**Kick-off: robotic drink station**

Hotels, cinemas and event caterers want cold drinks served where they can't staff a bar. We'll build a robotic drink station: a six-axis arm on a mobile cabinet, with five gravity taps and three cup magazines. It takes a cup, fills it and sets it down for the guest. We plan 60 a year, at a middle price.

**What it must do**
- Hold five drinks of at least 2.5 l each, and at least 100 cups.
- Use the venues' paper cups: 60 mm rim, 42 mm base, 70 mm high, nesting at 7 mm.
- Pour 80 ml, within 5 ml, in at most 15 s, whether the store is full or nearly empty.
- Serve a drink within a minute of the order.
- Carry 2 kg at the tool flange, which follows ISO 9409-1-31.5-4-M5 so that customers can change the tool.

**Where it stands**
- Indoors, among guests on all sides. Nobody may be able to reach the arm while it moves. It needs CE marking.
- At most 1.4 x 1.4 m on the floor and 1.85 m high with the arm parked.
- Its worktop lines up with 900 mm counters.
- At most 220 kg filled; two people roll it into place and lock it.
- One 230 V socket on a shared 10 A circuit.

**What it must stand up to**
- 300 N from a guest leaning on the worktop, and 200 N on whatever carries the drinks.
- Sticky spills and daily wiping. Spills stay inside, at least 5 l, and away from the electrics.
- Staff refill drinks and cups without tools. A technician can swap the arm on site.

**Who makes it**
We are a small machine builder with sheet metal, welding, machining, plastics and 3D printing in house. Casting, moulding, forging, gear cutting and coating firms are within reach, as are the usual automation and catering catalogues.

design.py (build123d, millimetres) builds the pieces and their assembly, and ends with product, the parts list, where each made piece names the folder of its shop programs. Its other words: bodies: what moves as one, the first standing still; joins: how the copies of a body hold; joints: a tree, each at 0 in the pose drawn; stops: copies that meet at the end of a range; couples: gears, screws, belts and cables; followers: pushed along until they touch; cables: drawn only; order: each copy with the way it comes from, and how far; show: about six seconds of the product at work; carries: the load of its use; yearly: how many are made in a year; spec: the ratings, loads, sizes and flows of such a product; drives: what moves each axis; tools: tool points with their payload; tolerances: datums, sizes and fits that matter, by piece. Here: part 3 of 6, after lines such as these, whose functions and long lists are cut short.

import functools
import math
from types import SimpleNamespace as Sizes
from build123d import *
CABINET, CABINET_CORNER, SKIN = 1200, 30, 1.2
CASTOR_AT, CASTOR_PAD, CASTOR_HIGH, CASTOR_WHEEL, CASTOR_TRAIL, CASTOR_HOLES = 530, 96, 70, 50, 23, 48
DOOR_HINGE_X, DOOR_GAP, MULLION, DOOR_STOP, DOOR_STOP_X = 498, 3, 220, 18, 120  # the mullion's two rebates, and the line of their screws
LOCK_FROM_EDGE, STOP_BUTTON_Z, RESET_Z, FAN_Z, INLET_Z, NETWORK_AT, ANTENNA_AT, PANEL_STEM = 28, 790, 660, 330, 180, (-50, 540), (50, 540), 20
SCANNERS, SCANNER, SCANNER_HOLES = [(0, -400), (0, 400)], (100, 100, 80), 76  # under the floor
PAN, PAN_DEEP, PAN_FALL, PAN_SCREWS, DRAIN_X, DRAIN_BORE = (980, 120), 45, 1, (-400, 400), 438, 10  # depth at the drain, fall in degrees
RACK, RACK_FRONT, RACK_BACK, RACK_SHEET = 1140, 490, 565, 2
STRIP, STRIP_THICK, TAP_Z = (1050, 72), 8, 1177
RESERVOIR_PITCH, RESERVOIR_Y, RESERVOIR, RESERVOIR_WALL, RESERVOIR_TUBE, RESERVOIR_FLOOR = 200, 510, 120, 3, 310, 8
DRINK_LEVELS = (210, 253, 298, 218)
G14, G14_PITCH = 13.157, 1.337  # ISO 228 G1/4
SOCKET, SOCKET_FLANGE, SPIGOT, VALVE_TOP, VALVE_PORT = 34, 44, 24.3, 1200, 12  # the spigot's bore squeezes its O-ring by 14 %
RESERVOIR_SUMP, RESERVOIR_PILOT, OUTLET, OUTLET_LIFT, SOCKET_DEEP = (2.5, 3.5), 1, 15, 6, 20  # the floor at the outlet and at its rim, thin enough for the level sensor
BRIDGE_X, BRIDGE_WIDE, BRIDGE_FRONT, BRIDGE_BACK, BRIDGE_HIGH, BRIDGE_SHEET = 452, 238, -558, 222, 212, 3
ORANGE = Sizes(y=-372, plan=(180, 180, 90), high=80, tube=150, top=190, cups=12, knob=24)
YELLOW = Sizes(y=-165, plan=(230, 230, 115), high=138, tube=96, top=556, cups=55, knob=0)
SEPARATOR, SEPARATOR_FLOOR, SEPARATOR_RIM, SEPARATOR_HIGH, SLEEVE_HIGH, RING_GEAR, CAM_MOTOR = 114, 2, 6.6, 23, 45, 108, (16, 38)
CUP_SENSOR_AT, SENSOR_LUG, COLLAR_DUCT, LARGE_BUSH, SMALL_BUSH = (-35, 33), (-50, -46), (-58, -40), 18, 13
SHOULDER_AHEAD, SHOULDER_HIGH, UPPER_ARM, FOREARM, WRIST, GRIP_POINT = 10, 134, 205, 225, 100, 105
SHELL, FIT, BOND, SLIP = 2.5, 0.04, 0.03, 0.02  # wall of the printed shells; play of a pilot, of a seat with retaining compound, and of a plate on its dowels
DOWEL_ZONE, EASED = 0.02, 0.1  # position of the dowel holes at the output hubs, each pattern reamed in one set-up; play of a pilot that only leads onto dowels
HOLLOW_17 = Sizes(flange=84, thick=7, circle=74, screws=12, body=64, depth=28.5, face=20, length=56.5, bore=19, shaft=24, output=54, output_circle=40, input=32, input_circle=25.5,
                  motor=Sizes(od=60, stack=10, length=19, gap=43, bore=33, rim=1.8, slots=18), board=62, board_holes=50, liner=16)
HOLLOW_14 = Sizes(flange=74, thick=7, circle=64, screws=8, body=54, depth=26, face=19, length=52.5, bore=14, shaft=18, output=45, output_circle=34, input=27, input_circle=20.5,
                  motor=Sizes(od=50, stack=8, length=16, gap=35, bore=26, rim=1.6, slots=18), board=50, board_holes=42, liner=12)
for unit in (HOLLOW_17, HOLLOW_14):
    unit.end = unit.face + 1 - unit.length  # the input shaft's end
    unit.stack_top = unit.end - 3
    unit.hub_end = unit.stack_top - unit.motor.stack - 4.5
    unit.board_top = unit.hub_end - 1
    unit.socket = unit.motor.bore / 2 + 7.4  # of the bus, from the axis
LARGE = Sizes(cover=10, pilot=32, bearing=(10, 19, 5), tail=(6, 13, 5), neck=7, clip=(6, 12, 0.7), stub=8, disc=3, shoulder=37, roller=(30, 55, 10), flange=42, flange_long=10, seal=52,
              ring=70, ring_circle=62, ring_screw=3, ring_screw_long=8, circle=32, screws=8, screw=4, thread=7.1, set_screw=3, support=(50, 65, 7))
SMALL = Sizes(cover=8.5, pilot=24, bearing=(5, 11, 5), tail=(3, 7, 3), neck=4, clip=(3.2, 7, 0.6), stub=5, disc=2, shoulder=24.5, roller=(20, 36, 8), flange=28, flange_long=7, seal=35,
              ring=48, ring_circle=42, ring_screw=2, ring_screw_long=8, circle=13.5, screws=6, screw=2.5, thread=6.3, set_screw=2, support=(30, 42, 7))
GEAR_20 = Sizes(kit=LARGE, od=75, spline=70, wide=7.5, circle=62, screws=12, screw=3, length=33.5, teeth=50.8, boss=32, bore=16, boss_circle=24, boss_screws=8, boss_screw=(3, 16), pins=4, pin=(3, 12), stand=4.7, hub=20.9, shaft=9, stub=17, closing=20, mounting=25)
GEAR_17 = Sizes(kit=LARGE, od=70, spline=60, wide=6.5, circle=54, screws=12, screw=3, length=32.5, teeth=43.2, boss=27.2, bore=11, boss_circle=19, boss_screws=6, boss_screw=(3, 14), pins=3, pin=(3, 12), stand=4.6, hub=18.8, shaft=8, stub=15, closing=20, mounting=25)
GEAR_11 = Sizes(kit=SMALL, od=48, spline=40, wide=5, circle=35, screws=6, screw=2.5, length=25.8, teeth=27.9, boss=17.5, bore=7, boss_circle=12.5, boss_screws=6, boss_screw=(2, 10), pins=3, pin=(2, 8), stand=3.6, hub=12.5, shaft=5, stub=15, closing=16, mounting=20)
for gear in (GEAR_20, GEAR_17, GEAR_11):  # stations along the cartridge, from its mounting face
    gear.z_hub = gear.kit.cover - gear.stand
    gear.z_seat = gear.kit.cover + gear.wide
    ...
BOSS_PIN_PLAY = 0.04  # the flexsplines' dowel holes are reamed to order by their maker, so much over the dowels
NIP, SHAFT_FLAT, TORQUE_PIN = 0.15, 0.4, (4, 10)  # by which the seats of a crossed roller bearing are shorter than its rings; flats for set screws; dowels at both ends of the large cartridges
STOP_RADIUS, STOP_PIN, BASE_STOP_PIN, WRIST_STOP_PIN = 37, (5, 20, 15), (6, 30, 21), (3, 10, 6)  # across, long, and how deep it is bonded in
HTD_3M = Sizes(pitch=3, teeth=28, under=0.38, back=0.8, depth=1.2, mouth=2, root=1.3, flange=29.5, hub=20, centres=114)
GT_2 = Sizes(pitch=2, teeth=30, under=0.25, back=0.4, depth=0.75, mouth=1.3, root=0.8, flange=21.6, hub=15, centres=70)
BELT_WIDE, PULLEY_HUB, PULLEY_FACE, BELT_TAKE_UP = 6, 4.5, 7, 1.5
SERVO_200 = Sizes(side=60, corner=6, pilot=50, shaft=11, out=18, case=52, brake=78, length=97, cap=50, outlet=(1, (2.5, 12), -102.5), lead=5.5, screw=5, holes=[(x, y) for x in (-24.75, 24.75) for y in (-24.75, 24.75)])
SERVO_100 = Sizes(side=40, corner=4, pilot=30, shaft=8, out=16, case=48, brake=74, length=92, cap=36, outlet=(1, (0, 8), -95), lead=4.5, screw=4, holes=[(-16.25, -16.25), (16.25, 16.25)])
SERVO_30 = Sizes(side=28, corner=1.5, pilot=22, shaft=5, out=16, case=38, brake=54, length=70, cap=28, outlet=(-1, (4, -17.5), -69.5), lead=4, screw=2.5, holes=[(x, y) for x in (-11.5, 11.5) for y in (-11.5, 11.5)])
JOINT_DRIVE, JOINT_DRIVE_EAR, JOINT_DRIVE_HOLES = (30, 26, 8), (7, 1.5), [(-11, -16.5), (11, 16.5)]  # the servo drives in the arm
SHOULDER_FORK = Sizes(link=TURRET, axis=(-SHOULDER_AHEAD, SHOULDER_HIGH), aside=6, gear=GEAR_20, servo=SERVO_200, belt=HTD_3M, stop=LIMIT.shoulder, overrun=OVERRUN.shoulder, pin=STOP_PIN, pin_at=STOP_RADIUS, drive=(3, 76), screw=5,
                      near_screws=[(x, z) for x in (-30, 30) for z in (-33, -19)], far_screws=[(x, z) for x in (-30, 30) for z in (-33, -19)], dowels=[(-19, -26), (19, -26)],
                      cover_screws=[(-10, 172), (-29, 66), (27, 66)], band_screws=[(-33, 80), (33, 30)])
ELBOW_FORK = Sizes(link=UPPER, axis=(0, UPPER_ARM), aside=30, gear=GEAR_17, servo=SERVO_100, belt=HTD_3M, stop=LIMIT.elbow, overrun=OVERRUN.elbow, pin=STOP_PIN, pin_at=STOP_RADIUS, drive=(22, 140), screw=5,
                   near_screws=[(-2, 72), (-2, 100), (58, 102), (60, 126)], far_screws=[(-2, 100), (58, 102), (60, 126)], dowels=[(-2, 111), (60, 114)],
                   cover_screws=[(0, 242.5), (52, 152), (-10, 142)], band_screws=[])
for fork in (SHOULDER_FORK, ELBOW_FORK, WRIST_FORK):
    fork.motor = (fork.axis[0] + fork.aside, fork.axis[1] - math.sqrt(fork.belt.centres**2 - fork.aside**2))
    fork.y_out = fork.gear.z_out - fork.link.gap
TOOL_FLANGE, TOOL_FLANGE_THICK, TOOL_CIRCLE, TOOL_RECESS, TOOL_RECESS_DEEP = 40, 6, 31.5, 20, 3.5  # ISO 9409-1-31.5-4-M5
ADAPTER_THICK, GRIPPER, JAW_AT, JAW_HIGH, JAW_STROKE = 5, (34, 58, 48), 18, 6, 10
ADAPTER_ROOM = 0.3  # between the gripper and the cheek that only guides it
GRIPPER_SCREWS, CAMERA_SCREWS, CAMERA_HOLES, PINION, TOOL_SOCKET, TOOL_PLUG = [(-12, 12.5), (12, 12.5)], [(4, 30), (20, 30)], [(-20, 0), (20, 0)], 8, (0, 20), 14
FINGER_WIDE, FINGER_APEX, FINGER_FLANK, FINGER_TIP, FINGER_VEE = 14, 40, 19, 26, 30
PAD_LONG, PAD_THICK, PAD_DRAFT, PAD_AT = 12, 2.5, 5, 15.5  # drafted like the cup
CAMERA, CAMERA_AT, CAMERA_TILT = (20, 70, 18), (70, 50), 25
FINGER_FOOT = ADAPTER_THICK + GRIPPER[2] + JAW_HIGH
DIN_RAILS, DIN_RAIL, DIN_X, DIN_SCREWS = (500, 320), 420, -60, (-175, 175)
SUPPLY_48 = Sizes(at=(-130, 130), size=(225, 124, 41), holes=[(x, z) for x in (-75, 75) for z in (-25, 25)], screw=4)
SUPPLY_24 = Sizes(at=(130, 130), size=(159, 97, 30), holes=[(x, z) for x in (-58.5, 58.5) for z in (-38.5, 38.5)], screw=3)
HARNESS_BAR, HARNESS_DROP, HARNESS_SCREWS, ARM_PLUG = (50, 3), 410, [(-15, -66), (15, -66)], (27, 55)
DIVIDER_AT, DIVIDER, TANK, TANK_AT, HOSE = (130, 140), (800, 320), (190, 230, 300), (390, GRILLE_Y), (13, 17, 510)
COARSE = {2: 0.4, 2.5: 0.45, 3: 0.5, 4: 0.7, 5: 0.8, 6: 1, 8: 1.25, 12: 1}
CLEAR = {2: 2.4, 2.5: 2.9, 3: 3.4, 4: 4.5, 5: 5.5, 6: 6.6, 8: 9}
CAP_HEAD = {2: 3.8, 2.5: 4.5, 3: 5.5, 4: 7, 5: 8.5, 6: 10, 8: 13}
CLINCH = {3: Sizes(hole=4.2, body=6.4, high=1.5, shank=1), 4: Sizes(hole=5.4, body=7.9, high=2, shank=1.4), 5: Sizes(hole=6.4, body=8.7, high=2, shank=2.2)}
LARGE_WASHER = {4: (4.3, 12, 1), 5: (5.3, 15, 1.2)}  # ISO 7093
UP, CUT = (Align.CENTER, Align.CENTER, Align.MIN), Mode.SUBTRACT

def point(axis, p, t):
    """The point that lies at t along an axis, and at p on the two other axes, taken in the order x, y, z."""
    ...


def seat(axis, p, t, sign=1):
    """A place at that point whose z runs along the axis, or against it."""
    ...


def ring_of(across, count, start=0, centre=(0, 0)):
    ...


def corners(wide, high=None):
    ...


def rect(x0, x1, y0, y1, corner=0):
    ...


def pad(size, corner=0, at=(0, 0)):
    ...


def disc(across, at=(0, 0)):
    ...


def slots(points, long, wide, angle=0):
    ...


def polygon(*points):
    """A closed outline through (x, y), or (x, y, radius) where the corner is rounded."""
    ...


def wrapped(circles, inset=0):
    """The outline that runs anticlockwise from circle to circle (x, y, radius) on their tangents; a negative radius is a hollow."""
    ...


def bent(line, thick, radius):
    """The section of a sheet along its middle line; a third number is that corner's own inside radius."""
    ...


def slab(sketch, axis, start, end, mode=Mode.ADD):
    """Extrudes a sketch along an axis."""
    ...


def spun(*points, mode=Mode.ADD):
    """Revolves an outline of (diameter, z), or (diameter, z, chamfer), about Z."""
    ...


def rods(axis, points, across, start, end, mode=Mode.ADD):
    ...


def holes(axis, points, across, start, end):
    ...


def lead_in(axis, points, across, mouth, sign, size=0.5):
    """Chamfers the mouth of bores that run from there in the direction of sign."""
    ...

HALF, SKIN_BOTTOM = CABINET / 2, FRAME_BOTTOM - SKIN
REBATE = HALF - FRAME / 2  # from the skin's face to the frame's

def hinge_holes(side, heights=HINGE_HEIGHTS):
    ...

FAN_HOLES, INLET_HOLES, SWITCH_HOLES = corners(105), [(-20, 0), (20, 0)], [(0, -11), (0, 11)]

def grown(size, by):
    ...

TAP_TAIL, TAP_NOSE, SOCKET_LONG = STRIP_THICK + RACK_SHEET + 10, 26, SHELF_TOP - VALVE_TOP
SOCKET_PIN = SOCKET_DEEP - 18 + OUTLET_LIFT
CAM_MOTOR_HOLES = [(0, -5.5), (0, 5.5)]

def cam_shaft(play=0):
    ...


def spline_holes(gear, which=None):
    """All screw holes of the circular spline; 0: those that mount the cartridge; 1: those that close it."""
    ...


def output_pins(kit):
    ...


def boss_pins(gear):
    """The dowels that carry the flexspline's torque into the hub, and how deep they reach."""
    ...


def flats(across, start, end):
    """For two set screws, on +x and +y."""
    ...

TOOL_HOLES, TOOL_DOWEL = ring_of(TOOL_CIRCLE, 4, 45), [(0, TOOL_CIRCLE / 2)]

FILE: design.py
# ================================================================ hand, about the tool flange
def make_gripper_adapter():
    """The gripper stands on its floor, and is screwed against the cheek on +x."""
    x = GRIPPER[0] / 2
    with BuildPart() as adapter:
        slab(pad((2 * x + 8, 44), 3), "Z", 0, 18)
        slab(rect(-x - ADAPTER_ROOM, x, -30, 30), "Z", ADAPTER_THICK, 18, CUT)
        spun((0, 0.5 - TOOL_RECESS_DEEP), (TOOL_RECESS - FIT, 0.5 - TOOL_RECESS_DEEP), (TOOL_RECESS - FIT, 0), (0, 0))
        holes("Z", TOOL_HOLES, 5.5, 0, ADAPTER_THICK)
        lead_in("Z", TOOL_HOLES, 5.5, ADAPTER_THICK, -1, 2.85)
        holes("Z", TOOL_DOWEL, 5 + SLIP, 0, ADAPTER_THICK)
        holes("X", GRIPPER_SCREWS, 3.4, x, x + 4)
    return adapter.part


FINGER_SCREWS, FINGER_RISE = [(0, JAW_AT - 3.5), (0, JAW_AT + 3.5)], FINGER_FLANK * math.tan(math.radians(FINGER_VEE))


def make_finger():
    foot, apex, near, far = FINGER_FOOT, FINGER_APEX, GRIP_POINT - FINGER_FLANK, GRIP_POINT + FINGER_FLANK
    lip, tip = apex - FINGER_RISE, GRIP_POINT + FINGER_TIP
    with BuildPart() as finger:
        slab(polygon((JAW_AT - 7, foot), (lip + 6, foot, 3), (lip + 6, near - 1, 12), (apex + 6, GRIP_POINT, 12), (lip + 5, far + 2, 6), (lip + 5, tip), (lip + 1.5, tip), (lip, far),
                     (apex, GRIP_POINT, 6), (lip, near), (lip, foot + 6, 3.5), (JAW_AT - 7, foot + 6)), "X", -FINGER_WIDE / 2, FINGER_WIDE / 2)
        holes("Z", FINGER_SCREWS, 3.4, foot, foot + 6)
    return finger.part


def pad_section():
    x, taper = FINGER_WIDE / 2, FINGER_WIDE / 2 * math.tan(math.radians(PAD_DRAFT))
    return [(-x, 0), (x, 0), (x, PAD_THICK - taper), (-x, PAD_THICK + taper)]


def make_finger_pad():
    """Cut from a wedge strip; the thick edge is the lower one while a cup is carried."""
    with BuildPart() as rubber:
        slab(polygon(*pad_section()), "Y", -PAD_LONG / 2, PAD_LONG / 2)
    return rubber.part


CAMERA_PLACE = Location((0, *CAMERA_AT), (CAMERA_TILT, 0, 0))
BRACKET_HOLES = [tuple((CAMERA_PLACE * Pos(0, *p)).position)[1:] for p in CAMERA_HOLES]


def make_camera_bracket():
    with BuildPart() as bracket:
        slab(wrapped([(*CAMERA_SCREWS[0], 7), (38, 33, 10), (*BRACKET_HOLES[1], 7), (22, 104, -60)]), "X", -3, 0)
        holes("X", CAMERA_SCREWS + BRACKET_HOLES, 3.4, -3, 0)
    return bracket.part


# ================================================================ bought parts
def key_socket(across, top, deep):
    with BuildSketch() as key:
        RegularPolygon(across / 2, 6, major_radius=False)
    slab(key.sketch, "Z", top - deep, top, CUT)


KEY = {2: 1.5, 2.5: 2, 3: 2.5, 4: 3, 5: 4, 6: 5, 8: 6}


def make_cap_screw(size, length):
    with BuildPart() as screw:  # ISO 4762
        spun((0, -length), (size, -length, 0.12 * size), (size, 0), (CAP_HEAD[size], 0), (CAP_HEAD[size], size, 0.1 * size), (0, size))
        key_socket(KEY[size], size, 0.55 * size)
    return screw.part


def make_button_screw(size, length):
    with BuildPart() as screw:  # ISO 7380
        spun((0, -length), (size, -length, 0.12 * size), (size, 0), (1.9 * size, 0), (1.9 * size, 0.08 * size), (1.7 * size, 0.22 * size), (0.85 * size, 0.55 * size), (0, 0.55 * size))
        key_socket(0.62 * size, 0.55 * size, 0.35 * size)
    return screw.part


def make_countersunk_screw(size, length):
    with BuildPart() as screw:  # ISO 10642
        spun((0, -length), (size, -length, 0.1 * size), (size, -0.62 * size), (2.24 * size, 0), (0, 0))
        key_socket(0.6 * size, 0, 0.44 * size)
    return screw.part


def make_set_screw(size, length):
    with BuildPart() as screw:  # ISO 4026
        spun((0, -length), (size, -length, 0.12 * size), (size, 0), (0, 0))
        key_socket(0.48 * size, 0, 0.5 * size)
    return screw.part


def make_tapping_screw(size, length):
    with BuildPart() as screw:
        spun((0, -length), (0.2 * size, -length), (size, 0.8 * size - length), (size, 0), (1.9 * size, 0), (1.9 * size, 0.48 * size), (1.24 * size, 0.83 * size), (0, 0.83 * size))
        slab(pad((size, 0.2 * size)) + pad((0.2 * size, size)), "Z", 0.4 * size, size, CUT)
    return screw.part


def make_ring(bore, across, start, end):
    """Dowels, inserts, sleeves, seals and magnets."""
    with BuildPart() as ring:
        spun((bore, start), (across, start), (across, end), (bore, end))
    return ring.part


def make_race(sizes, outer, share=0.32):
    bore, across, wide = sizes
    split = bore + share * (across - bore)
    return make_ring(split + 0.2, across, 0, wide) if outer else make_ring(bore, split, 0, wide)


def make_clinch_nut(size):
    nut = CLINCH[size]
    with BuildPart() as part:
        spun((size, -nut.shank), (nut.hole, -nut.shank), (nut.hole, 0), (nut.body, 0), (nut.body, nut.high, 0.2), (size, nut.high))
    return part.part


def make_large_washer(size):
    return make_ring(*LARGE_WASHER[size][:2], 0, LARGE_WASHER[size][2])


def make_e_clip(groove, across, thick):
    with BuildPart() as clip:  # DIN 6799
        slab(disc(across) - disc(groove) - rect(-across, 0, -0.44 * groove, 0.44 * groove), "Z", 0, thick)
    return clip.part


def make_cable_bush(hole, sheet):
    with BuildPart() as bush:
        spun((hole - 3, -8), (hole - 0.8, -8), (hole + 0.8, -sheet - 0.1), (hole - 0.1, -sheet - 0.1), (hole - 0.1, 0), (hole + 3, 0), (hole + 3, 1.5), (hole - 3, 1.5, 0.5))
        slab(pad((1.5, 30)) + pad((30, 1.5)), "Z", -8, 0, CUT)  # four barbed fingers
    return bush.part


def make_o_ring(bore, cord):
    with BuildPart() as ring:
        Torus((bore + cord) / 2, cord / 2)
    return ring.part


def make_hollow_housing(unit):
    with BuildPart() as case:
        spun((unit.shaft + 1, -unit.depth), (unit.body, -unit.depth, 0.8), (unit.body, 0), (unit.flange, 0), (unit.flange, unit.thick), (unit.body, unit.thick), (unit.body, unit.face - 1, 0.8),
             (unit.output + 1, unit.face - 1), (unit.output + 1, 2), (unit.shaft + 1, 2))
        holes("Z", ring_of(unit.circle, unit.screws), 3.5, 0, unit.thick)
    return case.part


def make_hollow_output(unit):
    with BuildPart() as output:
        spun((unit.shaft + 1, 2.3), (unit.output, 2.3), (unit.output, unit.face, 0.3), (unit.shaft + 1, unit.face))
        holes("Z", ring_of(unit.output_circle, unit.screws), 3, unit.face, unit.face - 5.5)
    return output.part


def make_hollow_input(unit):
    with BuildPart() as shaft:
        spun((unit.bore, unit.end), (unit.input, unit.end), (unit.input, -unit.depth - 0.4), (unit.shaft, -unit.depth - 0.4), (unit.shaft, unit.face + 1), (unit.bore, unit.face + 1))
        holes("Z", ring_of(unit.input_circle, 6), 3, unit.end, unit.end + 5.5)
    return shaft.part


def make_stator_stack(motor):
    with BuildPart() as stack:
        spun((motor.gap, 0), (motor.od, 0), (motor.od, motor.stack), (motor.gap, motor.stack))
        with Locations((0, 0, motor.stack / 2)):
            with PolarLocations(motor.gap / 2, motor.slots):
                Box(2.4, 1.2, motor.stack, mode=CUT)
    return stack.part


def make_stator_windings(motor):
    tall, outer, inner = (motor.length - motor.stack) / 2, motor.od - 2 * motor.rim, motor.gap + 2.6
    with BuildPart() as windings:
        spun((inner, 0), (outer, 0), (outer, -tall, 1.2), (inner, -tall, 1.2))
        spun((inner, motor.stack), (outer, motor.stack), (outer, motor.stack + tall, 1.2), (inner, motor.stack + tall, 1.2))
    return windings.part


def make_rotor(motor):
    return make_ring(motor.bore, motor.gap - 1, -2, motor.stack + 2)


def make_code_ring(motor):
    return make_ring(motor.bore, motor.bore + 8, 0, 2.5)


def make_ring_encoder_board(unit):
    """Driver and inductive encoder in one. Its coils face the ring across 0.5; the bus comes in at one socket and goes on from the other."""
    with BuildPart() as board:
        slab(pad((unit.board, unit.board), 4), "Z", -1.6, 0)
        rods("Z", [(0, 0)], unit.motor.bore + 8, 0, 0.5)
        for at in ((unit.socket, 0), (0, unit.socket)):
            slab(pad((6, 6), 0, at), "Z", -2.8, -1.6)
        for at in ((-unit.socket, 0), (0, -unit.socket)):
            slab(pad((7, 7), 0, at), "Z", -5, -1.6)
        holes("Z", [(0, 0)], unit.motor.bore + 1.5, -1.6, 0.5)
        holes("Z", corners(unit.board_holes), 2.4, -1.6, 0)
    return board.part


def make_joint_drive():
    """On a heat spreader, which gives its losses to the cheek plate."""
    (wide, high, thick), (ear, spreader) = JOINT_DRIVE, JOINT_DRIVE_EAR
    with BuildPart() as drive:
        slab(pad((wide, high + 2 * ear), 2), "Y", 0, spreader)
        slab(pad((wide, high)), "Y", spreader, thick)
        holes("Y", JOINT_DRIVE_HOLES, 3.4, 0, spreader)
    return drive.part


def make_flange_encoder_board():
    with BuildPart() as board:
        rods("Z", [(0, 0)], 23, 0, 1)
        slab(pad((5, 4.4)), "Z", 1, 2)
        slab(pad((8, 3), 0, (0, 8)), "Z", 1, 2.4)
    return board.part


def make_circular_spline(gear):
    with BuildPart() as ring:
        spun((1.002 * gear.teeth, gear.kit.cover), (gear.spline, gear.kit.cover, 0.4), (gear.spline, gear.z_seat, 0.4), (1.002 * gear.teeth, gear.z_seat))
        holes("Z", spline_holes(gear), CLEAR[gear.screw], gear.kit.cover, gear.z_seat)
    return ring.part


def boss_thick(gear):
    return round(0.084 * gear.teeth, 1)


def make_flexspline(gear):
    d, t, low, end = 0.993 * gear.teeth, 0.012 * gear.teeth, gear.kit.cover, gear.z_cup
    with BuildPart() as cup:
        spun((gear.bore, end), (gear.boss, end), (gear.boss, end - t / 2), (d - t, end - t / 2, 3.5 * t), (d - t, gear.z_seat + t), (d, gear.z_seat), (d, low), (d - 3 * t, low), (d - 3 * t, end - 1.5 * t, 3 * t),
             (gear.boss, end - 1.5 * t), (gear.boss, end - boss_thick(gear)), (gear.bore, end - boss_thick(gear)))
        holes("Z", ring_of(gear.boss_circle, gear.boss_screws), CLEAR[gear.boss_screw[0]], end - boss_thick(gear), end)
        holes("Z", boss_pins(gear)[0], gear.pin[0] + BOSS_PIN_PLAY, end - boss_thick(gear), end)
    return cup.part


def make_wave_generator(gear):
    """With set screws for the two flats of its shaft."""
    face, race = gear.kit.cover + 0.3, 0.82 * gear.teeth
    with BuildPart() as plug:
        spun((gear.shaft, gear.z_hub), (gear.hub, gear.z_hub), (gear.hub, face), (race - 1.5, face), (race - 1.5, face + 1), (race + 1.5, face + 1), (race + 1.5, face), (0.95 * gear.teeth, face),
             (0.95 * gear.teeth, gear.z_seat), (gear.shaft, gear.z_seat))
        for axis in "XY":
            holes(axis, [(0, gear.z_hub + gear.stand / 2)], gear.kit.set_screw, 0, gear.hub / 2)
    return plug.part


def servo_section(servo):
    a, b = servo.side / 2, servo.side / 2 - servo.corner
    return polygon((a, -b), (a, b), (b, a), (-b, a), (-a, b), (-a, -b), (-b, -a), (b, -a))


def make_servo_case(servo):
    with BuildPart() as case:
        slab(servo_section(servo), "Z", -servo.case, 0)
        rods("Z", [(0, 0)], servo.pilot, 0, 2)
        holes("Z", [(0, 0)], servo.shaft + 0.1, -servo.case, 2)
        holes("Z", [(0, 0)], servo.side / 2 + 1, 7.9 - servo.case, -7.9)
        holes("Z", servo.holes, servo.screw, 0, -8)
    return case.part


def make_servo_rotor(servo):
    with BuildPart() as rotor:
        rods("Z", [(0, 0)], servo.shaft, -servo.brake - 4, servo.out)
        rods("Z", [(0, 0)], servo.side / 2, 8 - servo.case, -8)
        flats(servo.shaft, 2.5, servo.out)
    return rotor.part


def make_servo_brake(servo):
    with BuildPart() as brake:
        slab(servo_section(servo) - disc(servo.shaft + 0.1), "Z", -servo.brake, -servo.case)
    return brake.part


def make_servo_encoder(servo):
    way, (x, y), z = servo.outlet
    with BuildPart() as cap:
        spun((0, -servo.length), (servo.cap, -servo.length, 2), (servo.cap, -servo.brake), (servo.shaft + 2, -servo.brake), (servo.shaft + 2, -servo.brake - 5), (0, -servo.brake - 5))
        slab(rect(x - 6, x + 6, y, y - 10 * way, 1), "Z", z - 3.5, 4 - servo.length)  # the outlet of its flying leads
    return cap.part


def pitch_radius(belt):
    return belt.teeth * belt.pitch / math.tau


def make_pulley(belt, bore, flanges=2):
    """The driven ones have no outer flange: a belt is laid round the motor's pulley and slides onto the other."""
    tip = pitch_radius(belt) - belt.under
    with BuildPart() as pulley:
        rods("Z", [(0, 0)], 2 * tip, PULLEY_HUB + 1, PULLEY_HUB + 1 + PULLEY_FACE)
        groove = polygon((tip - belt.depth, -belt.root / 2), (tip + 0.1, -belt.mouth / 2 - 0.1), (tip + 0.1, belt.mouth / 2 + 0.1), (tip - belt.depth, belt.root / 2))
        slab(Sketch([groove.moved(Rot(0, 0, 90 + 360 * (k + 0.5) / belt.teeth)).face() for k in range(belt.teeth)]), "Z", 0, 20, CUT)
        rods("Z", [(0, 0)], belt.hub, 0, PULLEY_HUB)
        for z in (PULLEY_HUB, PULLEY_HUB + 1 + PULLEY_FACE)[:flanges]:
            rods("Z", [(0, 0)], belt.flange, z, z + 1)
        holes("Z", [(0, 0)], bore, 0, 20)
        for axis in "XY":
            holes(axis, [(0, PULLEY_HUB / 2)], 3, 0, belt.hub / 2)
    return pulley.part


def make_belt(belt):
    r, run = pitch_radius(belt), belt.centres
    half = run + math.pi * r

    def on(s, h):  # s along the loop, h outside the pitch line
        turn = max(s % half - run, 0) / r
        x, y = min(s % half, run) + (r + h) * math.sin(turn), (r + h) * math.cos(turn)
        return (x, y) if s < half else (run - x, -y)

    tooth = [(-belt.mouth / 2 + 0.1, 0), (-belt.root / 2 + 0.1, belt.depth - 0.15), (belt.root / 2 - 0.1, belt.depth - 0.15), (belt.mouth / 2 - 0.1, 0)]
    inside = [on((k + 0.5) * belt.pitch + u, 0.01 - belt.under - depth) for k in range(round(2 * half / belt.pitch)) for u, depth in tooth]
    with BuildPart() as loop:
        slab(slots([(run / 2, 0)], run, 2 * (r + belt.back)) - polygon(*inside), "Z", -BELT_WIDE / 2, BELT_WIDE / 2)
    return loop.part


def make_tool_plug():
    with BuildPart() as plug:
        spun((0, -6), (8, -6, 0.4), (8, 0), (10, 0), (10, TOOL_PLUG, 1), (0, TOOL_PLUG))
    return plug.part


def make_gripper_body():
    x, y, high = GRIPPER
    with BuildPart() as body:
        slab(pad((x, y), 3), "Z", ADAPTER_THICK, ADAPTER_THICK + high)
        top = ADAPTER_THICK + high
        slab(pad((8.2, y)), "Z", top - 2, top, CUT)
        slab(pad((14.2, y)), "Z", top - 7.1, top - 2, CUT)
        holes("Z", [(0, 0)], PINION + 0.1, top - 20, top)
        for way in (-1, 1):
            holes("X", GRIPPER_SCREWS, 3, way * x / 2, way * (x / 2 - 6))
        holes("X", CAMERA_SCREWS, 3, -x / 2, 6 - x / 2)
        holes("Y", [TOOL_SOCKET], 8, -y / 2, 8 - y / 2)
    return body.part


def make_gripper_jaw():
    top = FINGER_FOOT - JAW_HIGH
    with BuildPart() as jaw:
        slab(rect(-7, 7, JAW_AT - 7, JAW_AT + 7), "Z", top + 0.1, FINGER_FOOT)
        slab(rect(-4, 4, JAW_AT - 7, JAW_AT + 7), "Z", top - 2.1, top + 0.1)
        slab(rect(-3, 7, JAW_AT - 3, JAW_AT + 7) + rect(PINION / 2 + 0.1, 7, -4, JAW_AT + 7), "Z", top - 7, top - 2.1)  # its rack
        holes("Z", FINGER_SCREWS, 3, FINGER_FOOT, top + 0.5)
    return jaw.part


def make_gripper_pinion():
    top = FINGER_FOOT - JAW_HIGH
    return make_ring(0, PINION, top - 19.9, top - 2.5)


def make_camera():
    with BuildPart() as camera:
        slab(pad(CAMERA[:2], 8, (CAMERA[0] / 2, 0)), "Z", -CAMERA[2] / 2, CAMERA[2] / 2)
        holes("Z", [(CAMERA[0] / 2, y) for y in (-22, 0, 22)], 9, CAMERA[2] / 2 - 1, CAMERA[2])
        holes("X", CAMERA_HOLES, 3, 0, 6)
    return camera.part


def make_earth_stud():
    with BuildPart() as stud:
        spun((0, 0), (4, 0), (4, 12, 0.4), (0, 12))
    return stud.part


def make_weld_stud():
    with BuildPart() as stud:  # its wide flange carries the tag
        spun((0, 0), (9, 0), (9, 1), (4, 1), (4, 10, 0.4), (0, 10))
    return stud.part


def make_earth_tag():
    with BuildPart() as tag:
        slab(disc(9) + rect(0, 16, -2.2, 2.2) - disc(4.3), "Z", 0, 0.8)
    return tag.part


def make_earth_nut():
    with BuildPart() as nut:
        with BuildSketch():
            RegularPolygon(3.5, 6, major_radius=False)
            Circle(2, mode=CUT)
        extrude(amount=3.2)
    return nut.part


def make_castor_plate():
    with BuildPart() as plate:
        slab(pad((60, 60), 5), "Z", -2, 0)
        spun((0, -2), (40, -2), (40, -6), (12, -6), (12, -10.1), (18, -10.1), (18, -12), (0, -12))
        holes("Z", corners(CASTOR_HOLES), 6.2, -2, 0)
    return plate.part


CASTOR_AXLE = (CASTOR_TRAIL, CASTOR_WHEEL / 2 - CASTOR_HIGH)


def make_castor_fork():
    with BuildPart() as fork:
        rods("Z", [(0, 0)], 40, -10, -6.1)
        leg = polygon((-15, -9), (15, -9), (CASTOR_TRAIL + 9, CASTOR_AXLE[1] - 8, 6), (4, CASTOR_AXLE[1] - 8, 6), (-15, -34))
        pedal = polygon((-14, -26), (-14, -33), (-30, -42), (-46, -42), (-46, -35), (-32, -35))
        for side in (-1, 1):
            slab(leg, "Y", side * 12.5, side * 14.5)
        slab(pedal, "Y", -14.5, 14.5)  # the brake pedal, drawn off and in one with the fork
        rods("Y", [CASTOR_AXLE], 6, -17, 17)
        holes("Z", [(0, 0)], 12.1, -10, -6)
    return fork.part


def make_castor_wheel():
    with BuildPart() as wheel:
        spun((6.1, -12.4), (14, -12.4), (14, -7), (36, -7), (36, -10), (CASTOR_WHEEL, -10, 2), (CASTOR_WHEEL, 10, 2), (36, 10), (36, 7), (14, 7), (14, 12.4), (6.1, 12.4))
    return wheel.part


def make_hinge_leaf(side):
    with BuildPart() as leaf:
        slab(rect(side * 3.7, side * 22, -20, 20), "Y", 0, 2)
        for low, top in [(-20, -10), (10, 20)] if side > 0 else [(-9.9, 9.9)]:
            slab(disc(7, (0, 3.5)) + rect(0, side * 4, 0, 2), "Z", low, top)
        rods("Z", [(0, 3.5)], 3 if side > 0 else 3.1, -20, 20, Mode.ADD if side > 0 else CUT)
        holes("Y", hinge_holes(side, [0]), 3.8, 0, 2)
    return leaf.part


TONGUE_AT, TONGUE_THICK = -REBATE - 0.3, 2  # behind the mullion's rebate


def make_lock_body():
    """Its head is outside the door, and its body inside."""
    with BuildPart() as lock:
        spun((0, 0), (24, 0), (24, 3, 1), (0, 3))
        slab(disc(19) & pad((30, 16)), "Z", TONGUE_AT + 0.1, 0)
        holes("Z", [(0, 0)], 10.1, TONGUE_AT, 3)
        holes("Z", [(0, 0)], 14.2, 1, 3)
    return lock.part


def make_lock_barrel():
    with BuildPart() as barrel:
        spun((0, TONGUE_AT), (10, TONGUE_AT), (10, 1.1), (14, 1.1), (14, 3), (0, 3))
        slab(pad((6, 6)), "Z", TONGUE_AT - TONGUE_THICK + 0.2, TONGUE_AT)
        slab(pad((1.5, 7)), "Z", -2, 3, CUT)
        holes("Z", [(0, 0)], 4, TONGUE_AT - TONGUE_THICK, -5)
    return barrel.part

def make_lock_tongue():
    with BuildPart() as tongue:
        slab(rect(-26, 8, -8, 8, 6) - pad((6.1, 6.1)), "Z", TONGUE_AT - TONGUE_THICK, TONGUE_AT)
    return tongue.part


def make_stop_button():
    with BuildPart() as button:
        spun((0, -16), (22, -16), (22, 0), (29.5, 0), (29.5, 11), (20, 11), (20, 20), (40, 20), (40, 39, 7), (0, 39))
    return button.part


def make_reset_button():
    with BuildPart() as button:
        spun((0, -16), (22, -16), (22, 0), (29.5, 0), (29.5, 11, 1), (23, 11), (23, 10), (0, 10))
    return button.part


def make_contact_block():
    with BuildPart() as block:
        slab(pad((30, 40), 2), "Z", -47, -SKIN)
        holes("Z", [(0, 0)], 22, -18, 0)
    return block.part


def make_network_socket():
    with BuildPart() as socket:
        spun((0, -PANEL_STEM), (22, -PANEL_STEM), (22, 0), (29, 0), (29, 4, 1), (0, 4))
        slab(pad((12, 9)), "Z", -10, 4, CUT)
    return socket.part


def make_antenna():
    with BuildPart() as puck:
        spun((0, -PANEL_STEM), (22, -PANEL_STEM), (22, 0), (46, 0), (46, 16, 5), (0, 16))
    return puck.part


def make_scanner():
    """About its mounting face; it hangs head down, and looks out under the skins."""
    with BuildPart() as scanner:
        slab(pad(SCANNER, 8), "Z", 30 - SCANNER[2], 0)
        spun((0, -SCANNER[2]), (66, -SCANNER[2]), (86, 30 - SCANNER[2]), (0, 30 - SCANNER[2]))
        rods("Z", [(0, 0)], 20, 0, 12)  # its plug
        holes("Z", corners(SCANNER_HOLES), 5, 0, -9)
    return scanner.part


def make_arm_socket():
    with BuildPart() as socket:
        spun((0, -15), (20, -15), (20, 0), (26, 0), (26, 3), (23, 3), (23, 14, 0.5), (0, 14))
    return socket.part


def make_arm_plug():
    across, long = ARM_PLUG
    with BuildPart() as plug:
        spun((0, 14), (23, 14), (23, 4), (across, 4), (across, long, 1.5), (0, long))
    return plug.part


def make_inlet():
    with BuildPart() as inlet:
        slab(pad((31, 51.5), 2) + slots([(0, 0)], 40, 10), "Z", 0, 3)
        slab(pad((27, 47), 2), "Z", -28, 0)
        slab(pad((24, 17), 2, (0, -11)), "Z", -14, 3, CUT)
        slab(pad((18, 11), 1, (0, 14)), "Z", 3, 6)
        holes("Z", INLET_HOLES, 3.4, 0, 3)
    return inlet.part


def make_fan():
    with BuildPart() as fan:
        slab(pad((120, 120), 6) - disc(114), "Z", 0, 25)
        rods("Z", [(0, 0)], 42, 0, 23)
        slab(pad((116, 4)) + pad((4, 116)), "Z", 0, 3)
        with Locations(*[Rot(0, 0, 360 * k / 7) * Location((37, 0, 14), (35, 0, 0)) for k in range(7)]):
            Box(35, 24, 1.5)
        holes("Z", FAN_HOLES, 4, 0, 25)
    return fan.part


def make_door_switch():
    with BuildPart() as switch:
        slab(rect(-8, 45, -16, 16, 2), "Y", -14, 0)
        holes("Y", SWITCH_HOLES, 3, 0, -6)
    return switch.part


def make_door_magnet():
    with BuildPart() as magnet:
        slab(pad((30, 32), 2), "Y", 2.5 + SKIN - REBATE, 0)  # 2.5 clear of the switch
        holes("Y", SWITCH_HOLES, 3, 0, -6)
    return magnet.part


def make_din_rail():
    with BuildPart() as rail:  # EN 60715, 35 x 7.5
        slab(bent([(7, -17.5), (7, -13), (0.5, -13), (0.5, 13), (7, 13), (7, 17.5)], 1, 0.3), "X", -DIN_RAIL / 2, DIN_RAIL / 2)
        holes("Y", [(x, 0) for x in DIN_SCREWS], 5, 0, 1)
    return rail.part


def make_din_unit(wide, high, deep):
    with BuildPart() as unit:
        slab(polygon((3, -high / 2), (deep - 16, -high / 2), (deep - 16, 14 - high / 2), (deep, 14 - high / 2), (deep, high / 2 - 14), (deep - 16, high / 2 - 14), (deep - 16, high / 2), (3, high / 2)), "X", -wide / 2, wide / 2)
        slab(rect(0, 7.5, -13.6, 13.6) + rect(6.1, 7.5, -17.5, 17.5), "X", -wide / 2, wide / 2, CUT)
        holes("Y", [(10 * k - 5 * (wide // 10 - 1), z * (high / 2 - 7)) for k in range(int(wide // 10)) for z in (-1, 1)], 5, deep - 20, deep)  # terminals
    return unit.part


def make_supply(supply):
    long, wide, high = supply.size
    with BuildPart() as case:
        slab(pad((long, wide)), "Y", 0, high)
        slab(rect(long / 2 - 17, long / 2, -wide / 2, wide / 2), "Y", 18, high, CUT)
        slab(slots([(12 * k - 10, 0) for k in range(-4, 5)], wide - 40, 4, 90), "Y", high - 1, high, CUT)
        holes("Y", supply.holes, supply.screw, 0, 5)
    return case.part


def make_valve():
    """About the crossing of its two G1/4 ports; drawn open, without its seat and plunger."""
    front, top = RACK_FRONT + RACK_SHEET - RESERVOIR_Y, VALVE_TOP - TAP_Z
    with BuildPart() as valve:
        slab(rect(-15, 15, front, 15, 2), "Z", -17, top)
        slab(pad((28, 30), 4), "Y", 15, 49)  # coil
        holes("Z", [(0, 0)], G14, top - VALVE_PORT, top)
        holes("Y", [(0, 0)], G14, front, front + VALVE_PORT)
        holes("Z", [(0, 0)], 6, -3, top)
        holes("Y", [(0, 0)], 6, front, 3)
    return valve.part


def make_flow_meter():
    """The pick-up of the turbine in the valve's inlet."""
    with BuildPart() as head:
        slab(pad((24, 24), 3, (0, 7)), "X", -27, -15)
    return head.part


def make_outlet_body():
    top = RESERVOIR_SUMP[0]
    with BuildPart() as body:
        spun((13.4, -10), (OUTLET - 0.1, -10), (OUTLET - 0.1, top), (9.2, top), (9.2, -2), (13.4, -2))
    return body.part


def make_outlet_poppet():
    """Held open by the socket's pin. Off the socket its head shuts on the body, pressed by a spring round its stem that is not drawn."""
    foot, head = SOCKET_PIN - SOCKET_DEEP, RESERVOIR_SUMP[0] + OUTLET_LIFT
    with BuildPart() as poppet:
        spun((7, foot), (13, foot), (13, foot + 1.5), (9, foot + 1.5), (9, head), (13, head), (13, head + 2, 0.5), (0, head + 2), (0, head), (7, head))
        slab(pad((20, 6)), "Z", head - OUTLET_LIFT, head, CUT)
    return poppet.part


def make_sensor():
    with BuildPart() as sensor:
        spun((0, 0), (12, 0, 0.5), (12, 30), (10, 30), (10, 38, 1), (0, 38))
    return sensor.part


def make_cam_motor():
    with BuildPart() as motor:
        rods("Z", [(0, 0)], CAM_MOTOR[0], 0, CAM_MOTOR[1])
        holes("Z", [(0, 0)], 3.1, 0, 8.1)
        holes("Z", CAM_MOTOR_HOLES, 2, 0, 4)
    return motor.part


def make_cam_motor_shaft():
    with BuildPart() as shaft:
        rods("Z", [(0, 0)], 3, -5, 8)
        slab(cam_shaft(), "Z", -14, -5)
    return shaft.part


def make_drain():
    """Welded under the pan, so that nothing stands above its floor."""
    with BuildPart() as drain:
        spun((DRAIN_BORE, -30), (HOSE[0], -30, 0.6), (HOSE[0], -2), (20, -2), (20, 0), (DRAIN_BORE, 0))
    return drain.part


def make_waste_tank():
    neck = [(DRAIN_X - TANK_AT[0] - 8, 0)]
    with BuildPart() as tank:
        slab(pad(TANK, 25), "Z", 0, TANK[2] - 30)
        fillet(tank.edges().group_by(Axis.Z)[-1], 20)
        rods("Z", neck, 50, TANK[2] - 30, TANK[2])
        slab(pad(grown(TANK, -6), 22), "Z", 3, TANK[2] - 45, CUT)
        holes("Z", neck, 44, 3, TANK[2])
    return tank.part


# ================================================================ the list of pieces
PIECES = {}


def made(material, finish, *names, **more):
    for name in names:
        PIECES[name] = {"folder": name.lower().replace(" ", "_"), "material": material, "finish": finish, **more}


def bought(name, what, material=None, finish=None, grams=None, **more):
    PIECES[name] = {key: value for key, value in {"bought": what, "material": material, "finish": finish, "grams": grams, **more}.items() if value}


def threads(axis, points, size, start, end, male=False, pitch=None):
    return [{"male": male, "d": size, "pitch": pitch or COARSE[size], "from": point(axis, p, start), "to": point(axis, p, end)} for p in points]


def set_threads(z, size, bore, across):
    return [t for axis in "XY" for t in threads(axis, [(0, z)], size, bore / 2, across / 2)]


WHITE, ALUMINIUM, STAINLESS, MIDDLE = "#f4f3f0 paint", "aluminium 6061-T6", "stainless steel 304", [(0, 0)]
made("mild steel S235", "light grey paint", "Post", "Bottom rail", "Top rail", "Lower cross rail", "Upper cross rail", "Tray rail", "Hanger", "Castor pad", "Pedestal plate")
made("galvanised steel DX51D", "zinc steel", "Floor pan", "Divider", "Electrical plate", "Plate stay", "Harness bar", "Tank kerb")
made("mild steel S235", "zinc steel", "Base foot")
made("steel DC01", WHITE, "Front panel", "Side panel", "Delivery panel", "Rear panel", "Door", "Rack wall", "Rack back", "Bridge", "Bridge cheek")
made("acrylic", "#f6f6f6 plastic", "Deck", "Rim strip", "Spill rim", "Rack shelf", "Fascia")
made("acrylic", "black plastic", "Delivery tray", "Well plate", "Fascia panel", "Tap strip")
made("acrylic", "clear", "Reservoir tube", "Reservoir base", "Short cup guide", "Tall cup guide")
made("rubber EPDM", "black rubber", "Cup seat", "Finger pad")
made(STAINLESS, "#77756f paint", "Drip plate")
made(STAINLESS, "#5a5956 paint", "Drip grille")
made(STAINLESS, "stainless steel", "Drip pan", "Cup cradle", "Tool flange", "Base liner", "Roll liner", "Socket pin")
made(STAINLESS, "chrome", "Reservoir cap", "Tap spout")
made(STAINLESS, "chrome", "Tap shank", threads=threads("Z", MIDDLE, G14, -TAP_TAIL, 3 - TAP_TAIL + 10, True, G14_PITCH))
made("acetal (POM)", "white plastic", "Reservoir socket", threads=threads("Z", MIDDLE, G14, -SOCKET_LONG - 10, -SOCKET_LONG - 3, True, G14_PITCH))
made("acrylic", "white plastic", "Cap knob")
for name, colour in (("Orange", "#f07d1a"), ("Yellow", "#efc24a"), ("Green", "#6aa32c")):
    made("acrylic", f"{colour} plastic", f"{name} magazine", f"{name} cap")
    made("steel DC01", WHITE, f"{name} collar")
    made("PA12", "white plastic", f"{name} funnel")
    made("acrylic", "#f4f3f0 plastic", f"{name} collar lid")
made("PA12", "white plastic", "Separator base", "Separator ring", "Separator frame", "Separator cam", "Wrist cable guide", "Duct collar")
made("PA12", "black paint", "Cup stand", "Cup nest", "Arm well", "Turret skirt")
made("PA12", WHITE, "Turret band", "Upper arm band", "Upper arm root cover", "Forearm band", "Wrist shell", *[f"{link} {side} cover" for link in ("Turret", "Upper arm", "Elbow", "Forearm") for side in ("near", "far")])
made(ALUMINIUM, "aluminium", "Turret floor", "Upper arm core", "Elbow core", "Forearm core", "Gripper adapter", "Finger", "Base rotor hub", "Roll rotor hub", "Flange rotor hub")
made(ALUMINIUM, WHITE, *[f"{link} {side} plate" for link in ("Turret", "Upper arm", "Forearm") for side in ("near", "far")])
made(ALUMINIUM, "black anodised aluminium", "Base housing", "Wrist core", "Camera bracket")
made("aluminium 7075-T6", "black anodised aluminium", "Flange motor housing", "Large bearing ring", "Small bearing ring", *[f"{part} {size}" for part in ("Input cover", "Gear housing") for size in (20, 17, 11)])
made("steel C45", "blackened steel", *[f"{part} {size}" for part in ("Output hub", "Washer ring", "Input shaft") for size in (20, 17, 11)], "Clamp disc 20", "Stop block")
made("alloy steel 34CrNiMo6", "blackened steel", "Clamp disc 17", "Clamp disc 11")  # bar quenched and tempered as sold: their screws stand far inside the ring that they clamp
made("FR4", "green", "Station board")

for axis, unit, what, grams in (("Base", HOLLOW_17, "17, 100 to 1, 24 N m, bore 19", (680, 200, 120)), ("Roll", HOLLOW_14, "14, 100 to 1, 7.8 N m, bore 14", (483, 142, 74))):
    what = f"strain wave reducer, hollow unit {what}"
    bought(f"{axis} reducer housing", what, "alloy steel", "grey steel", grams[0])
    bought(f"{axis} reducer output", what, "bearing steel", "bright steel", grams[1], threads=threads("Z", ring_of(unit.output_circle, unit.screws), 3, unit.face, unit.face - 5.5))
    bought(f"{axis} reducer input", what, "alloy steel", "bright steel", grams[2], threads=threads("Z", ring_of(unit.input_circle, 6), 3, unit.end, unit.end + 5.5))
    bought(f"{axis} encoder ring", f"inductive target ring on a steel shield, bore {unit.motor.bore}", "steel", "black", 8)
    bought(f"{axis} encoder board", f"joint driver board {unit.board} x {unit.board}, 48 V 10 A peak, safe torque off, with inductive 17 bit multi-turn encoder", "FR4", "green", 18)
for axis, what, grams in (("Base", "60 x 10, bore 33, 0.5 N m", (70, 70, 54)), ("Roll", "50 x 8, bore 26, 0.25 N m", (42, 43, 33)), ("Flange", "40 x 8, bore 17, 0.1 N m", (31, 30, 22))):
    what = f"frameless torque motor {what}, 48 V, Hall sensors"
    bought(f"{axis} stator", what, "laminated silicon steel", "steel", grams[0])
    bought(f"{axis} windings", what, "copper, potted", "copper", grams[1])
    bought(f"{axis} rotor", what, "steel ring with neodymium magnets", "nickel", grams[2])
for axis, gear, what, grams in (("Shoulder", GEAR_20, "20, 100 to 1, 40 N m", (130, 56, 84)), ("Elbow", GEAR_17, "17, 100 to 1, 24 N m", (75, 30, 45)),
                                ("Bend", GEAR_11, "11, 100 to 1, 5 N m", (25, 10, 15)), ("Flange", GEAR_11, "11, 50 to 1, 3.5 N m", (25, 10, 15))):
    what = f"strain wave gear set of three parts, food-grade grease, size {what}"
    bought(f"{axis} circular spline", what, "cast iron", "grey steel", grams[0])
    bought(f"{axis} flexspline", what, "alloy steel", "bright steel", grams[1])
    bought(f"{axis} wave generator", what, "bearing steel", "bright steel", grams[2], threads=set_threads(gear.z_hub + gear.stand / 2, gear.kit.set_screw, gear.shaft, gear.hub))
for axis, servo, what, grams in (("Shoulder", SERVO_200, "60 mm, 48 V 200 W, 0.64 N m", (600, 200, 380, 70)), ("Elbow", SERVO_100, "40 mm, 48 V 100 W, 0.32 N m", (290, 90, 200, 50)),
                                 ("Bend", SERVO_30, "28 mm, 48 V 30 W, 0.095 N m", (115, 35, 65, 20))):
    what = f"servo motor {what}, with 24 V spring-applied brake, 17 bit multi-turn encoder and flying leads"
    bought(f"{axis} motor", what, "aluminium", "black paint", grams[0], threads=threads("Z", servo.holes, servo.screw, 0, -8))
    bought(f"{axis} motor rotor", what, "steel", "bright steel", grams[1])
    bought(f"{axis} brake", what, "steel", "zinc steel", grams[2])
    bought(f"{axis} encoder", what, "PA6", "red plastic", grams[3])
for size, kit, grams in (("Large", LARGE, (71, 49, 32, 20)), ("Small", SMALL, (24, 16, 16, 10))):
    for k, race in enumerate(("outer", "inner")):
        bought(f"{size} crossed roller {race} ring", "crossed roller bearing {} x {} x {}, split outer ring".format(*kit.roller), "bearing steel", "ground steel", grams[k])
        bought(f"{size} support bearing {race} ring", "thin section bearing {} x {} x {}, radial, sealed".format(*kit.support), "bearing steel", "ground steel", grams[k + 2])
        bought(f"{size} input bearing {race} ring", "BEARING 6800" if kit is LARGE else "BEARING 685")
        bought(f"{size} tail bearing {race} ring", "BEARING 686" if kit is LARGE else "BEARING 683")
    bought(f"{size} clip", f"DIN6799 {kit.clip[0]}", flexible=True)
    bought(f"{size} lip seal", f"lip seal {kit.flange} x {kit.seal} x 4", "rubber NBR", "black rubber", 4)
for name, belt, bore in (("Pulley 28T bore 11", HTD_3M, 11), ("Pulley 28T bore 8", HTD_3M, 8), ("Pulley 30T bore 5", GT_2, 5), ("Open pulley 28T bore 8", HTD_3M, 8), ("Open pulley 30T bore 5", GT_2, 5)):
    bought(name, f"timing pulley {'HTD 3M' if belt is HTD_3M else 'GT2'}, {belt.teeth} teeth, 6 mm belt, bore {bore}, {'one flange' if 'Open' in name else 'two flanges'}", "aluminium 6061", "aluminium",
           15 if belt is HTD_3M else 8, threads=set_threads(PULLEY_HUB / 2, 3, bore, belt.hub))
bought("Belt 312", "timing belt HTD 3M, 6 wide, endless, 312 long, 104 teeth", "rubber", "black rubber", 4, flexible=True)
bought("Belt 200", "timing belt GT2, 6 wide, endless, 200 long, 100 teeth", "rubber", "black rubber", 2, flexible=True)
for size, long, _ in (STOP_PIN, BASE_STOP_PIN, WRIST_STOP_PIN):
    bought(f"Stop pin {size}x{long}", f"hardened dowel pin {size} m6 x {long}, steel, ISO 8734", "hardened steel, 60 HRC", "ground steel", round(0.00616 * size**2 * long, 1))
bought("Servo drive", "servo drive module 48 V, 10 A, 20 A peak, CAN, brake output, safe torque off", "aluminium", "aluminium", 22)
bought("Wrist drive", "two-axis servo drive module 48 V, 5 A peak each, CAN, brake output, safe torque off, 24 V tool port", "aluminium", "aluminium", 22)
bought("Arm socket", "hybrid panel socket M23, keyed, 2 contacts of 20 A and 10 of 3 A", "brass", "nickel", 45, threads=threads("Z", MIDDLE, 20, -15, 0, True, 1.5) + threads("Z", MIDDLE, 23, 3, 14, True, 1))
bought("Arm socket nut", "ring nut M20x1.5", "brass", "nickel", 10, threads=threads("Z", MIDDLE, 20, 0, 5, pitch=1.5))
bought("Arm plug", "hybrid cable plug M23, keyed, with strain relief", "brass", "nickel", 90, threads=threads("Z", MIDDLE, 23, 4, 14, pitch=1))
bought("Well gasket", "self-adhesive closed-cell foam gasket 167 x 167 x 1.5", "foam", "black rubber", 1)
bought("Flange encoder magnet", "MAGNET 6x2.5")
bought("Flange encoder board", "on-axis absolute encoder board 23 mm, 17 bit multi-turn, 5 V", "FR4", "green", 2)
bought("Tool plug", "cable plug M8, keyed, 4 contacts of 3 A", "brass", "nickel", 6, threads=threads("Z", MIDDLE, 8, -6, 0, True, 1))
GRIPPER_UNIT = "servo gripper with gear motor, pinion and two racks, 24 V 2 A, 20 mm stroke, 30 N"
bought("Gripper body", GRIPPER_UNIT, "aluminium", "#cfc4c2 paint", 250,
       threads=[t for way in (-1, 1) for t in threads("X", GRIPPER_SCREWS, 3, way * GRIPPER[0] / 2, way * (GRIPPER[0] / 2 - 6))] + threads("X", CAMERA_SCREWS, 3, -GRIPPER[0] / 2, 6 - GRIPPER[0] / 2)
       + threads("Y", [TOOL_SOCKET], 8, -GRIPPER[1] / 2, 8 - GRIPPER[1] / 2, pitch=1))
bought("Gripper jaw", GRIPPER_UNIT, "steel", "blackened steel", 15, threads=threads("Z", FINGER_SCREWS, 3, FINGER_FOOT, FINGER_FOOT - 5.5))
bought("Gripper pinion", GRIPPER_UNIT, "steel", "bright steel", 7)
bought("Camera", "stereo depth camera 24 V 2 W, single-pair Ethernet", "aluminium", "#3a3a3a paint", 60, threads=threads("X", CAMERA_HOLES, 3, 0, 6))
CASTOR = "apparatus castor, swivelling, total lock, 50 mm polyamide wheel, 80 kg"
bought("Castor plate", CASTOR, "zinc steel", "zinc steel", 86)
bought("Castor fork", CASTOR, "zinc steel", "zinc steel", 137)
bought("Castor wheel", CASTOR, "PA6", "black plastic", 33)
bought("Hinge frame leaf", "butt hinge 40 x 44", "stainless steel", "stainless steel", 18)
bought("Hinge door leaf", "butt hinge 40 x 44", "stainless steel", "stainless steel", 14)
bought("Lock body", "cam lock 19 mm, quarter turn", "zinc", "chrome", 30, threads=threads("Z", MIDDLE, 19, TONGUE_AT + 0.1, 0, True, 1))
bought("Lock barrel", "cam lock 19 mm, quarter turn", "zinc", "chrome", 10, threads=threads("Z", MIDDLE, 4, TONGUE_AT - TONGUE_THICK + 0.2, -5))
bought("Lock tongue", "straight tongue 26 x 16 x 2 for a 19 mm lock", "steel", "zinc steel", 8)
bought("Lock nut", "ring nut M19x1", "brass", "chrome", 8, threads=threads("Z", MIDDLE, 19, 0, 5, pitch=1))
bought("Stop button", "emergency stop button 22 mm, 40 mm head, twist release", "PA6", "red plastic", 35, threads=threads("Z", MIDDLE, 22, -16, 0, True, 1.5))
bought("Reset button", "push button 22 mm, flush", "PA6", "blue plastic", 15, threads=threads("Z", MIDDLE, 22, -16, 0, True, 1.5))
for name, contacts in (("Stop contacts", "2 NC"), ("Reset contacts", "1 NO")):
    bought(name, f"contact block {contacts} with fixing ring, 24 V 3 A", "PA6", "black plastic", 30, threads=threads("Z", MIDDLE, 22, -18, -SKIN, pitch=1.5))
bought("Inlet", "mains entry module 230 V, C14, two-pole switch, fuse 6.3 A, flange mount", "PA6", "black plastic", 30)
bought("Fan", "fan 120 x 25, 24 V 3 W", "PBT", "black plastic", 130, threads=threads("Z", FAN_HOLES, 4, 0, 25))
bought("Door switch", "contactless safety door switch 24 V, coded, two channels", "PBT", "yellow plastic", 30, threads=threads("Y", SWITCH_HOLES, 3, 0, -6))
bought("Door magnet", "coded magnet in a case, 30 x 32", "PBT", "yellow plastic", 15, threads=threads("Y", SWITCH_HOLES, 3, 0, -6))
bought("Door bumper", "self-adhesive rubber bumper 10 across", "rubber EPDM", "black rubber", 1)
bought("Scanner", "safety laser scanner 24 V 4 W, 275 degrees, 3 m protective field, two channels", "aluminium", "yellow paint", 670, threads=threads("Z", corners(SCANNER_HOLES), 5, 0, -9))
bought("Network socket", "RJ45 panel socket 22 mm", "PA6", "black plastic", 20, threads=threads("Z", MIDDLE, 22, -PANEL_STEM, 0, True, 1.5))
bought("Antenna", "WLAN puck antenna for a 22 mm hole", "ASA", "black plastic", 45, threads=threads("Z", MIDDLE, 22, -PANEL_STEM, 0, True, 1.5))
bought("Panel nut", "ring nut M22x1.5", "PA6", "black plastic", 2, threads=threads("Z", MIDDLE, 22, 0, 5, pitch=1.5))
bought("DIN rail", f"DIN rail 35 x 7.5 x {DIN_RAIL}", "steel", "zinc steel", 138)
CONTACTOR = "DC contactor 48 V 25 A, coil 24 V, mirror contacts"
for name, what, grams in (("Leakage breaker", "residual current breaker with overload trip 230 V 10 A 30 mA", 200), ("Mains filter", "mains filter 230 V 6 A", 260), ("Contactor", CONTACTOR, 450), ("Second contactor", CONTACTOR, 450),
                          ("Safety relay", "configurable safety relay 24 V, PL e, six two-channel inputs, feedback loop, manual reset", 400), ("Controller", "robot controller 24 V 30 W, CAN, Ethernet, WLAN and USB", 750),
                          ("Bus module", "precharge and brake chopper module 48 V 25 A, with its resistor", 500), ("Encoder battery", "encoder backup battery 3.6 V 2.6 Ah, primary cell in a fused box", 70),
                          ("Earth terminals", "earth terminal block, 10 ways", 90)):
    bought(name, f"{what}, with DIN rail clip", "PC", "yellow plastic" if "Safety" in name else "dark grey plastic" if grams >= 300 else "light grey plastic", grams)
for name, supply, what, grams in (("Supply 48 V", SUPPLY_48, "48 V 600 W, 12.5 A", 950), ("Supply 24 V", SUPPLY_24, "24 V 150 W, 6.5 A", 480)):
    bought(name, f"switch-mode power supply, 230 V in, {what}", "aluminium", "aluminium", grams, threads=threads("Y", supply.holes, supply.screw, 0, 5))
bought("Standoff", "STANDOFF M3x8")
bought("Earth stud", "STUD M4x12")
bought("Weld stud", "earthing weld stud M4 x 10 with 9 mm flange, steel 4.8, copper plated", "mild steel", "copper", 1.4, threads=threads("Z", MIDDLE, 4, 1, 10, True))
bought("Earth tag", "crimp ring tongue for M4, 1.5 mm2", "copper", "tin", 0.6)
bought("Earth washer", "toothed lock washer DIN 6798 A 4.3", "spring steel", "zinc steel", 0.2)
bought("Earth nut", "ISO4032 M4")
for size, nut in CLINCH.items():
    bought(f"Clinch nut M{size}", f"self-clinching nut M{size}", "hardened steel", "zinc steel", 0.2 * size - 0.3, threads=threads("Z", MIDDLE, size, -nut.shank, nut.high))
for size in LARGE_WASHER:
    bought(f"Large washer M{size}", "large washer ISO7093 M{}, {} x {}".format(size, *LARGE_WASHER[size][1:]), "steel", "zinc steel", 0.7 * size - 2)
for hole, sheet in ((LARGE_BUSH, RACK_SHEET), (LARGE_BUSH, BRIDGE_SHEET), (SMALL_BUSH, BRIDGE_SHEET)):
    bought(f"Cable bush {hole}x{sheet}", f"snap-in cable grommet for a {hole} mm hole in {sheet} mm sheet", "PA6", "white plastic", 1)
bought("Insert", "INSERT M4x5")  # the inserts are set with heat, and drawn without their knurl
bought("Shelf insert", "INSERT M4x8")
DOSING_VALVE = "solenoid angle valve 2/2 with turbine flow meter, direct acting, normally closed, food grade, G1/4, 24 V 5 W, 2 pulses a ml"
bought("Flow meter", DOSING_VALVE, "PPSU", "grey plastic", 15)
bought("Valve", DOSING_VALVE, "PPSU", "black plastic", 130,
       threads=threads("Z", MIDDLE, G14, VALVE_TOP - TAP_Z, VALVE_TOP - TAP_Z - VALVE_PORT, pitch=G14_PITCH) + threads("Y", MIDDLE, G14, RACK_FRONT + RACK_SHEET - RESERVOIR_Y, RACK_FRONT + RACK_SHEET + VALVE_PORT - RESERVOIR_Y, pitch=G14_PITCH))
bought("Reservoir seal", "ORING 20x2.5", "silicone", "red rubber")
bought("Spout seal", "ORING 10x1.5", "silicone", "red rubber")
bought("Port seal", "flat seal 7 x 11.4 x 2.5, food grade", "silicone", "red rubber", 0.2)
bought("Socket seal", "flat seal 34 x 44 x 1.2, food grade", "silicone", "red rubber", 0.8)
bought("Outlet body", "self-closing tank outlet, 15 mm cartridge with sprung poppet, food grade", "PPSU", "white plastic", 2)
bought("Outlet poppet", "self-closing tank outlet, 15 mm cartridge with sprung poppet, food grade", "PPSU", "white plastic", 2)
bought("Sensor nut", "ring nut M12x1", "brass", "nickel", 4, threads=threads("Z", MIDDLE, 12, 0, 4))
bought("Level sensor", "capacitive level sensor M12, 8 mm range, 24 V, NPN", "PBT", "grey plastic", 15, threads=threads("Z", MIDDLE, 12, 0, 30, True))
bought("Cup sensor", "optical proximity sensor M12, 24 V, NPN", "brass", "nickel", 20, threads=threads("Z", MIDDLE, 12, 0, 30, True))
bought("Cam motor", "gear motor 16 mm, 24 V 2 W, 60 rpm, 0.1 N m, with park switch", "steel", "zinc steel", 28, threads=threads("Z", CAM_MOTOR_HOLES, 2, 0, 4))
bought("Cam motor shaft", "gear motor 16 mm, 24 V 2 W, 60 rpm, 0.1 N m, with park switch", "steel", "bright steel", 1)
bought("Drain", "weld-on hose tail 13 mm", "stainless steel 304", "stainless steel", 16)
bought("Drain hose", "hose {} x {} x {}".format(*HOSE), "silicone", "white rubber", 50, tube=HOSE[1])
bought("Hose clip", "ear clip for a 17 mm hose", "stainless steel", "stainless steel", 2)
bought("Waste tank", "canister 10 l", "HDPE", "white plastic", 480)
bought("Cup", "paper cup 60 x 70", "card", "#ecd3b4 plastic", 4, prop=True)
bought("Lowest cup", "paper cup 60 x 70", "card", "#ecd3b4 plastic", 4)  # of a stack: it moves with the separator's cams
bought("Short cup stack", f"{ORANGE.cups} nested paper cups 60 x 70", "card", "#ecd3b4 plastic", 3 * ORANGE.cups, prop=True)
bought("Tall cup stack", f"{YELLOW.cups} nested paper cups 60 x 70", "card", "#ecd3b4 plastic", 3 * YELLOW.cups, prop=True)
DRINKS = {"Cherry drink": "#a3202a", "Orange drink": "#ee8a1c", "Apple drink": "#c9ab4e", "Tomato drink": "#c22c20"}
for (name, colour), level in zip(DRINKS.items(), DRINK_LEVELS):
    bought(name, name.lower(), "water", f"{colour} plastic", 10 * (level - RESERVOIR_FLOOR - RESERVOIR_PILOT), prop=True)


# ================================================================ close tolerances
TOLERANCES = {}


def positioned(piece, axis, points, across, level):
    """Dowel holes that cross that level: H7, and close to their places."""
    TOLERANCES.setdefault(piece, {"features": []})["features"] += [{"at": point(axis, p, level), "d": across, "size": "H7", "position": DOWEL_ZONE} for p in points]


for size, gear in ((20, GEAR_20), (17, GEAR_17), (11, GEAR_11)):
    positioned(f"Output hub {size}", "Z", boss_pins(gear)[0], gear.pin[0], gear.z_roller + 1)
    positioned(f"Clamp disc {size}", "Z", boss_pins(gear)[0], gear.pin[0] + SLIP, gear.z_roller - 1)
for size, fork, core in ((20, SHOULDER_FORK, "Upper arm core"), (17, ELBOW_FORK, "Elbow core")):
    positioned(f"Output hub {size}", "Z", output_pins(LARGE), TORQUE_PIN[0], fork.gear.z_out - 1)
    positioned(core, "Y", output_pins(LARGE), TORQUE_PIN[0] + SLIP, fork.y_out + 1)


# ================================================================ places, bodies and order of assembly
PLACES, BODIES = {}, {"station": []}
JOINS, JOINTS, STOPS, COUPLES, FOLLOWERS, DRIVES, EARTH_TAGS = [], [], [], [], [], [], {}
SCREW_KINDS = {"Cap": "ISO4762 M", "Button": "ISO7380 M", "Countersunk": "ISO10642 M", "Set": "ISO4026 M", "Tapping": "TAPPING "}
WORLD, LANE = Location(), 712  # the height at which screws are handed into the open frame


def put(piece, body, *places):
    """Enters copies of a piece, and gives their names."""
    first = len(PLACES.setdefault(piece, []))
    PLACES[piece] += places
    names = [f"{piece}-{first + k + 1}" for k in range(len(places))]
    BODIES.setdefault(body, []).extend(names)
    return names


def copies(piece, shape):
    return [shape.moved(place) for place in PLACES[piece]]


def spot(frame, at=(0, 0, 0)):
    return [round(v, 4) for v in (frame * Pos(*at)).position]


def heading(frame, way):
    return [round(v, 6) for v in (frame * Pos(*point(way[1], (0, 0), int(way[0] + "1")))).position - frame.position]


def step(names, frame=WORLD, way="+Z", travel=100):
    return {"put": names, "from": heading(frame, way), "travel": travel}


def aside(name, steps, frame, way, travel):
    return [{"group": name, "steps": steps}, step([f"@{name}"], frame, way, travel)]


def from_the_side(screws):
    """Screws that are driven from below come in, one by one, from the nearest side of the frame, which has no skins yet."""
    steps = []
    for name in screws["put"]:
        piece, k = name.rsplit("-", 1)
        x, y, z = PLACES[piece][int(k) - 1].position
        if y > HALF / 2 and abs(x) < MULLION:
            out = [[round(MULLION - x), 0, 0], [0, HALF, 0]]  # round the mullion
        elif abs(x) > max(abs(y), HALF / 2):
            out = [[math.copysign(HALF, x), 0, 0]]
        else:
            out = [[0, HALF if y > HALF / 2 else -CABINET, 0]]
        steps.append({"put": [name], "path": [[0, 0, round(LANE - z, 1)], *out]})
    return steps


def joined(kind, names, *others):
    JOINS.extend([name, other, kind] for name in names for other in others)
    return names


def screwed(kind, size, length, body, frame, way, points, level):
    """Screws that come from that way, with their heads on that level. Those of the arm go in with thread locker, which has no join."""
    piece = f"{kind} screw {'' if kind == 'Tapping' else 'M'}{size}x{length}"
    bought(piece, f"{SCREW_KINDS[kind]}{size}x{length}")
    return step(set_on(piece, body, frame, way, points, level), frame, way, length + 2)


def set_on(piece, body, frame, way, points, level):
    """Copies that stand on that level and look that way."""
    return put(piece, body, *[frame * seat(way[1], p, level, int(way[0] + "1")) for p in points])
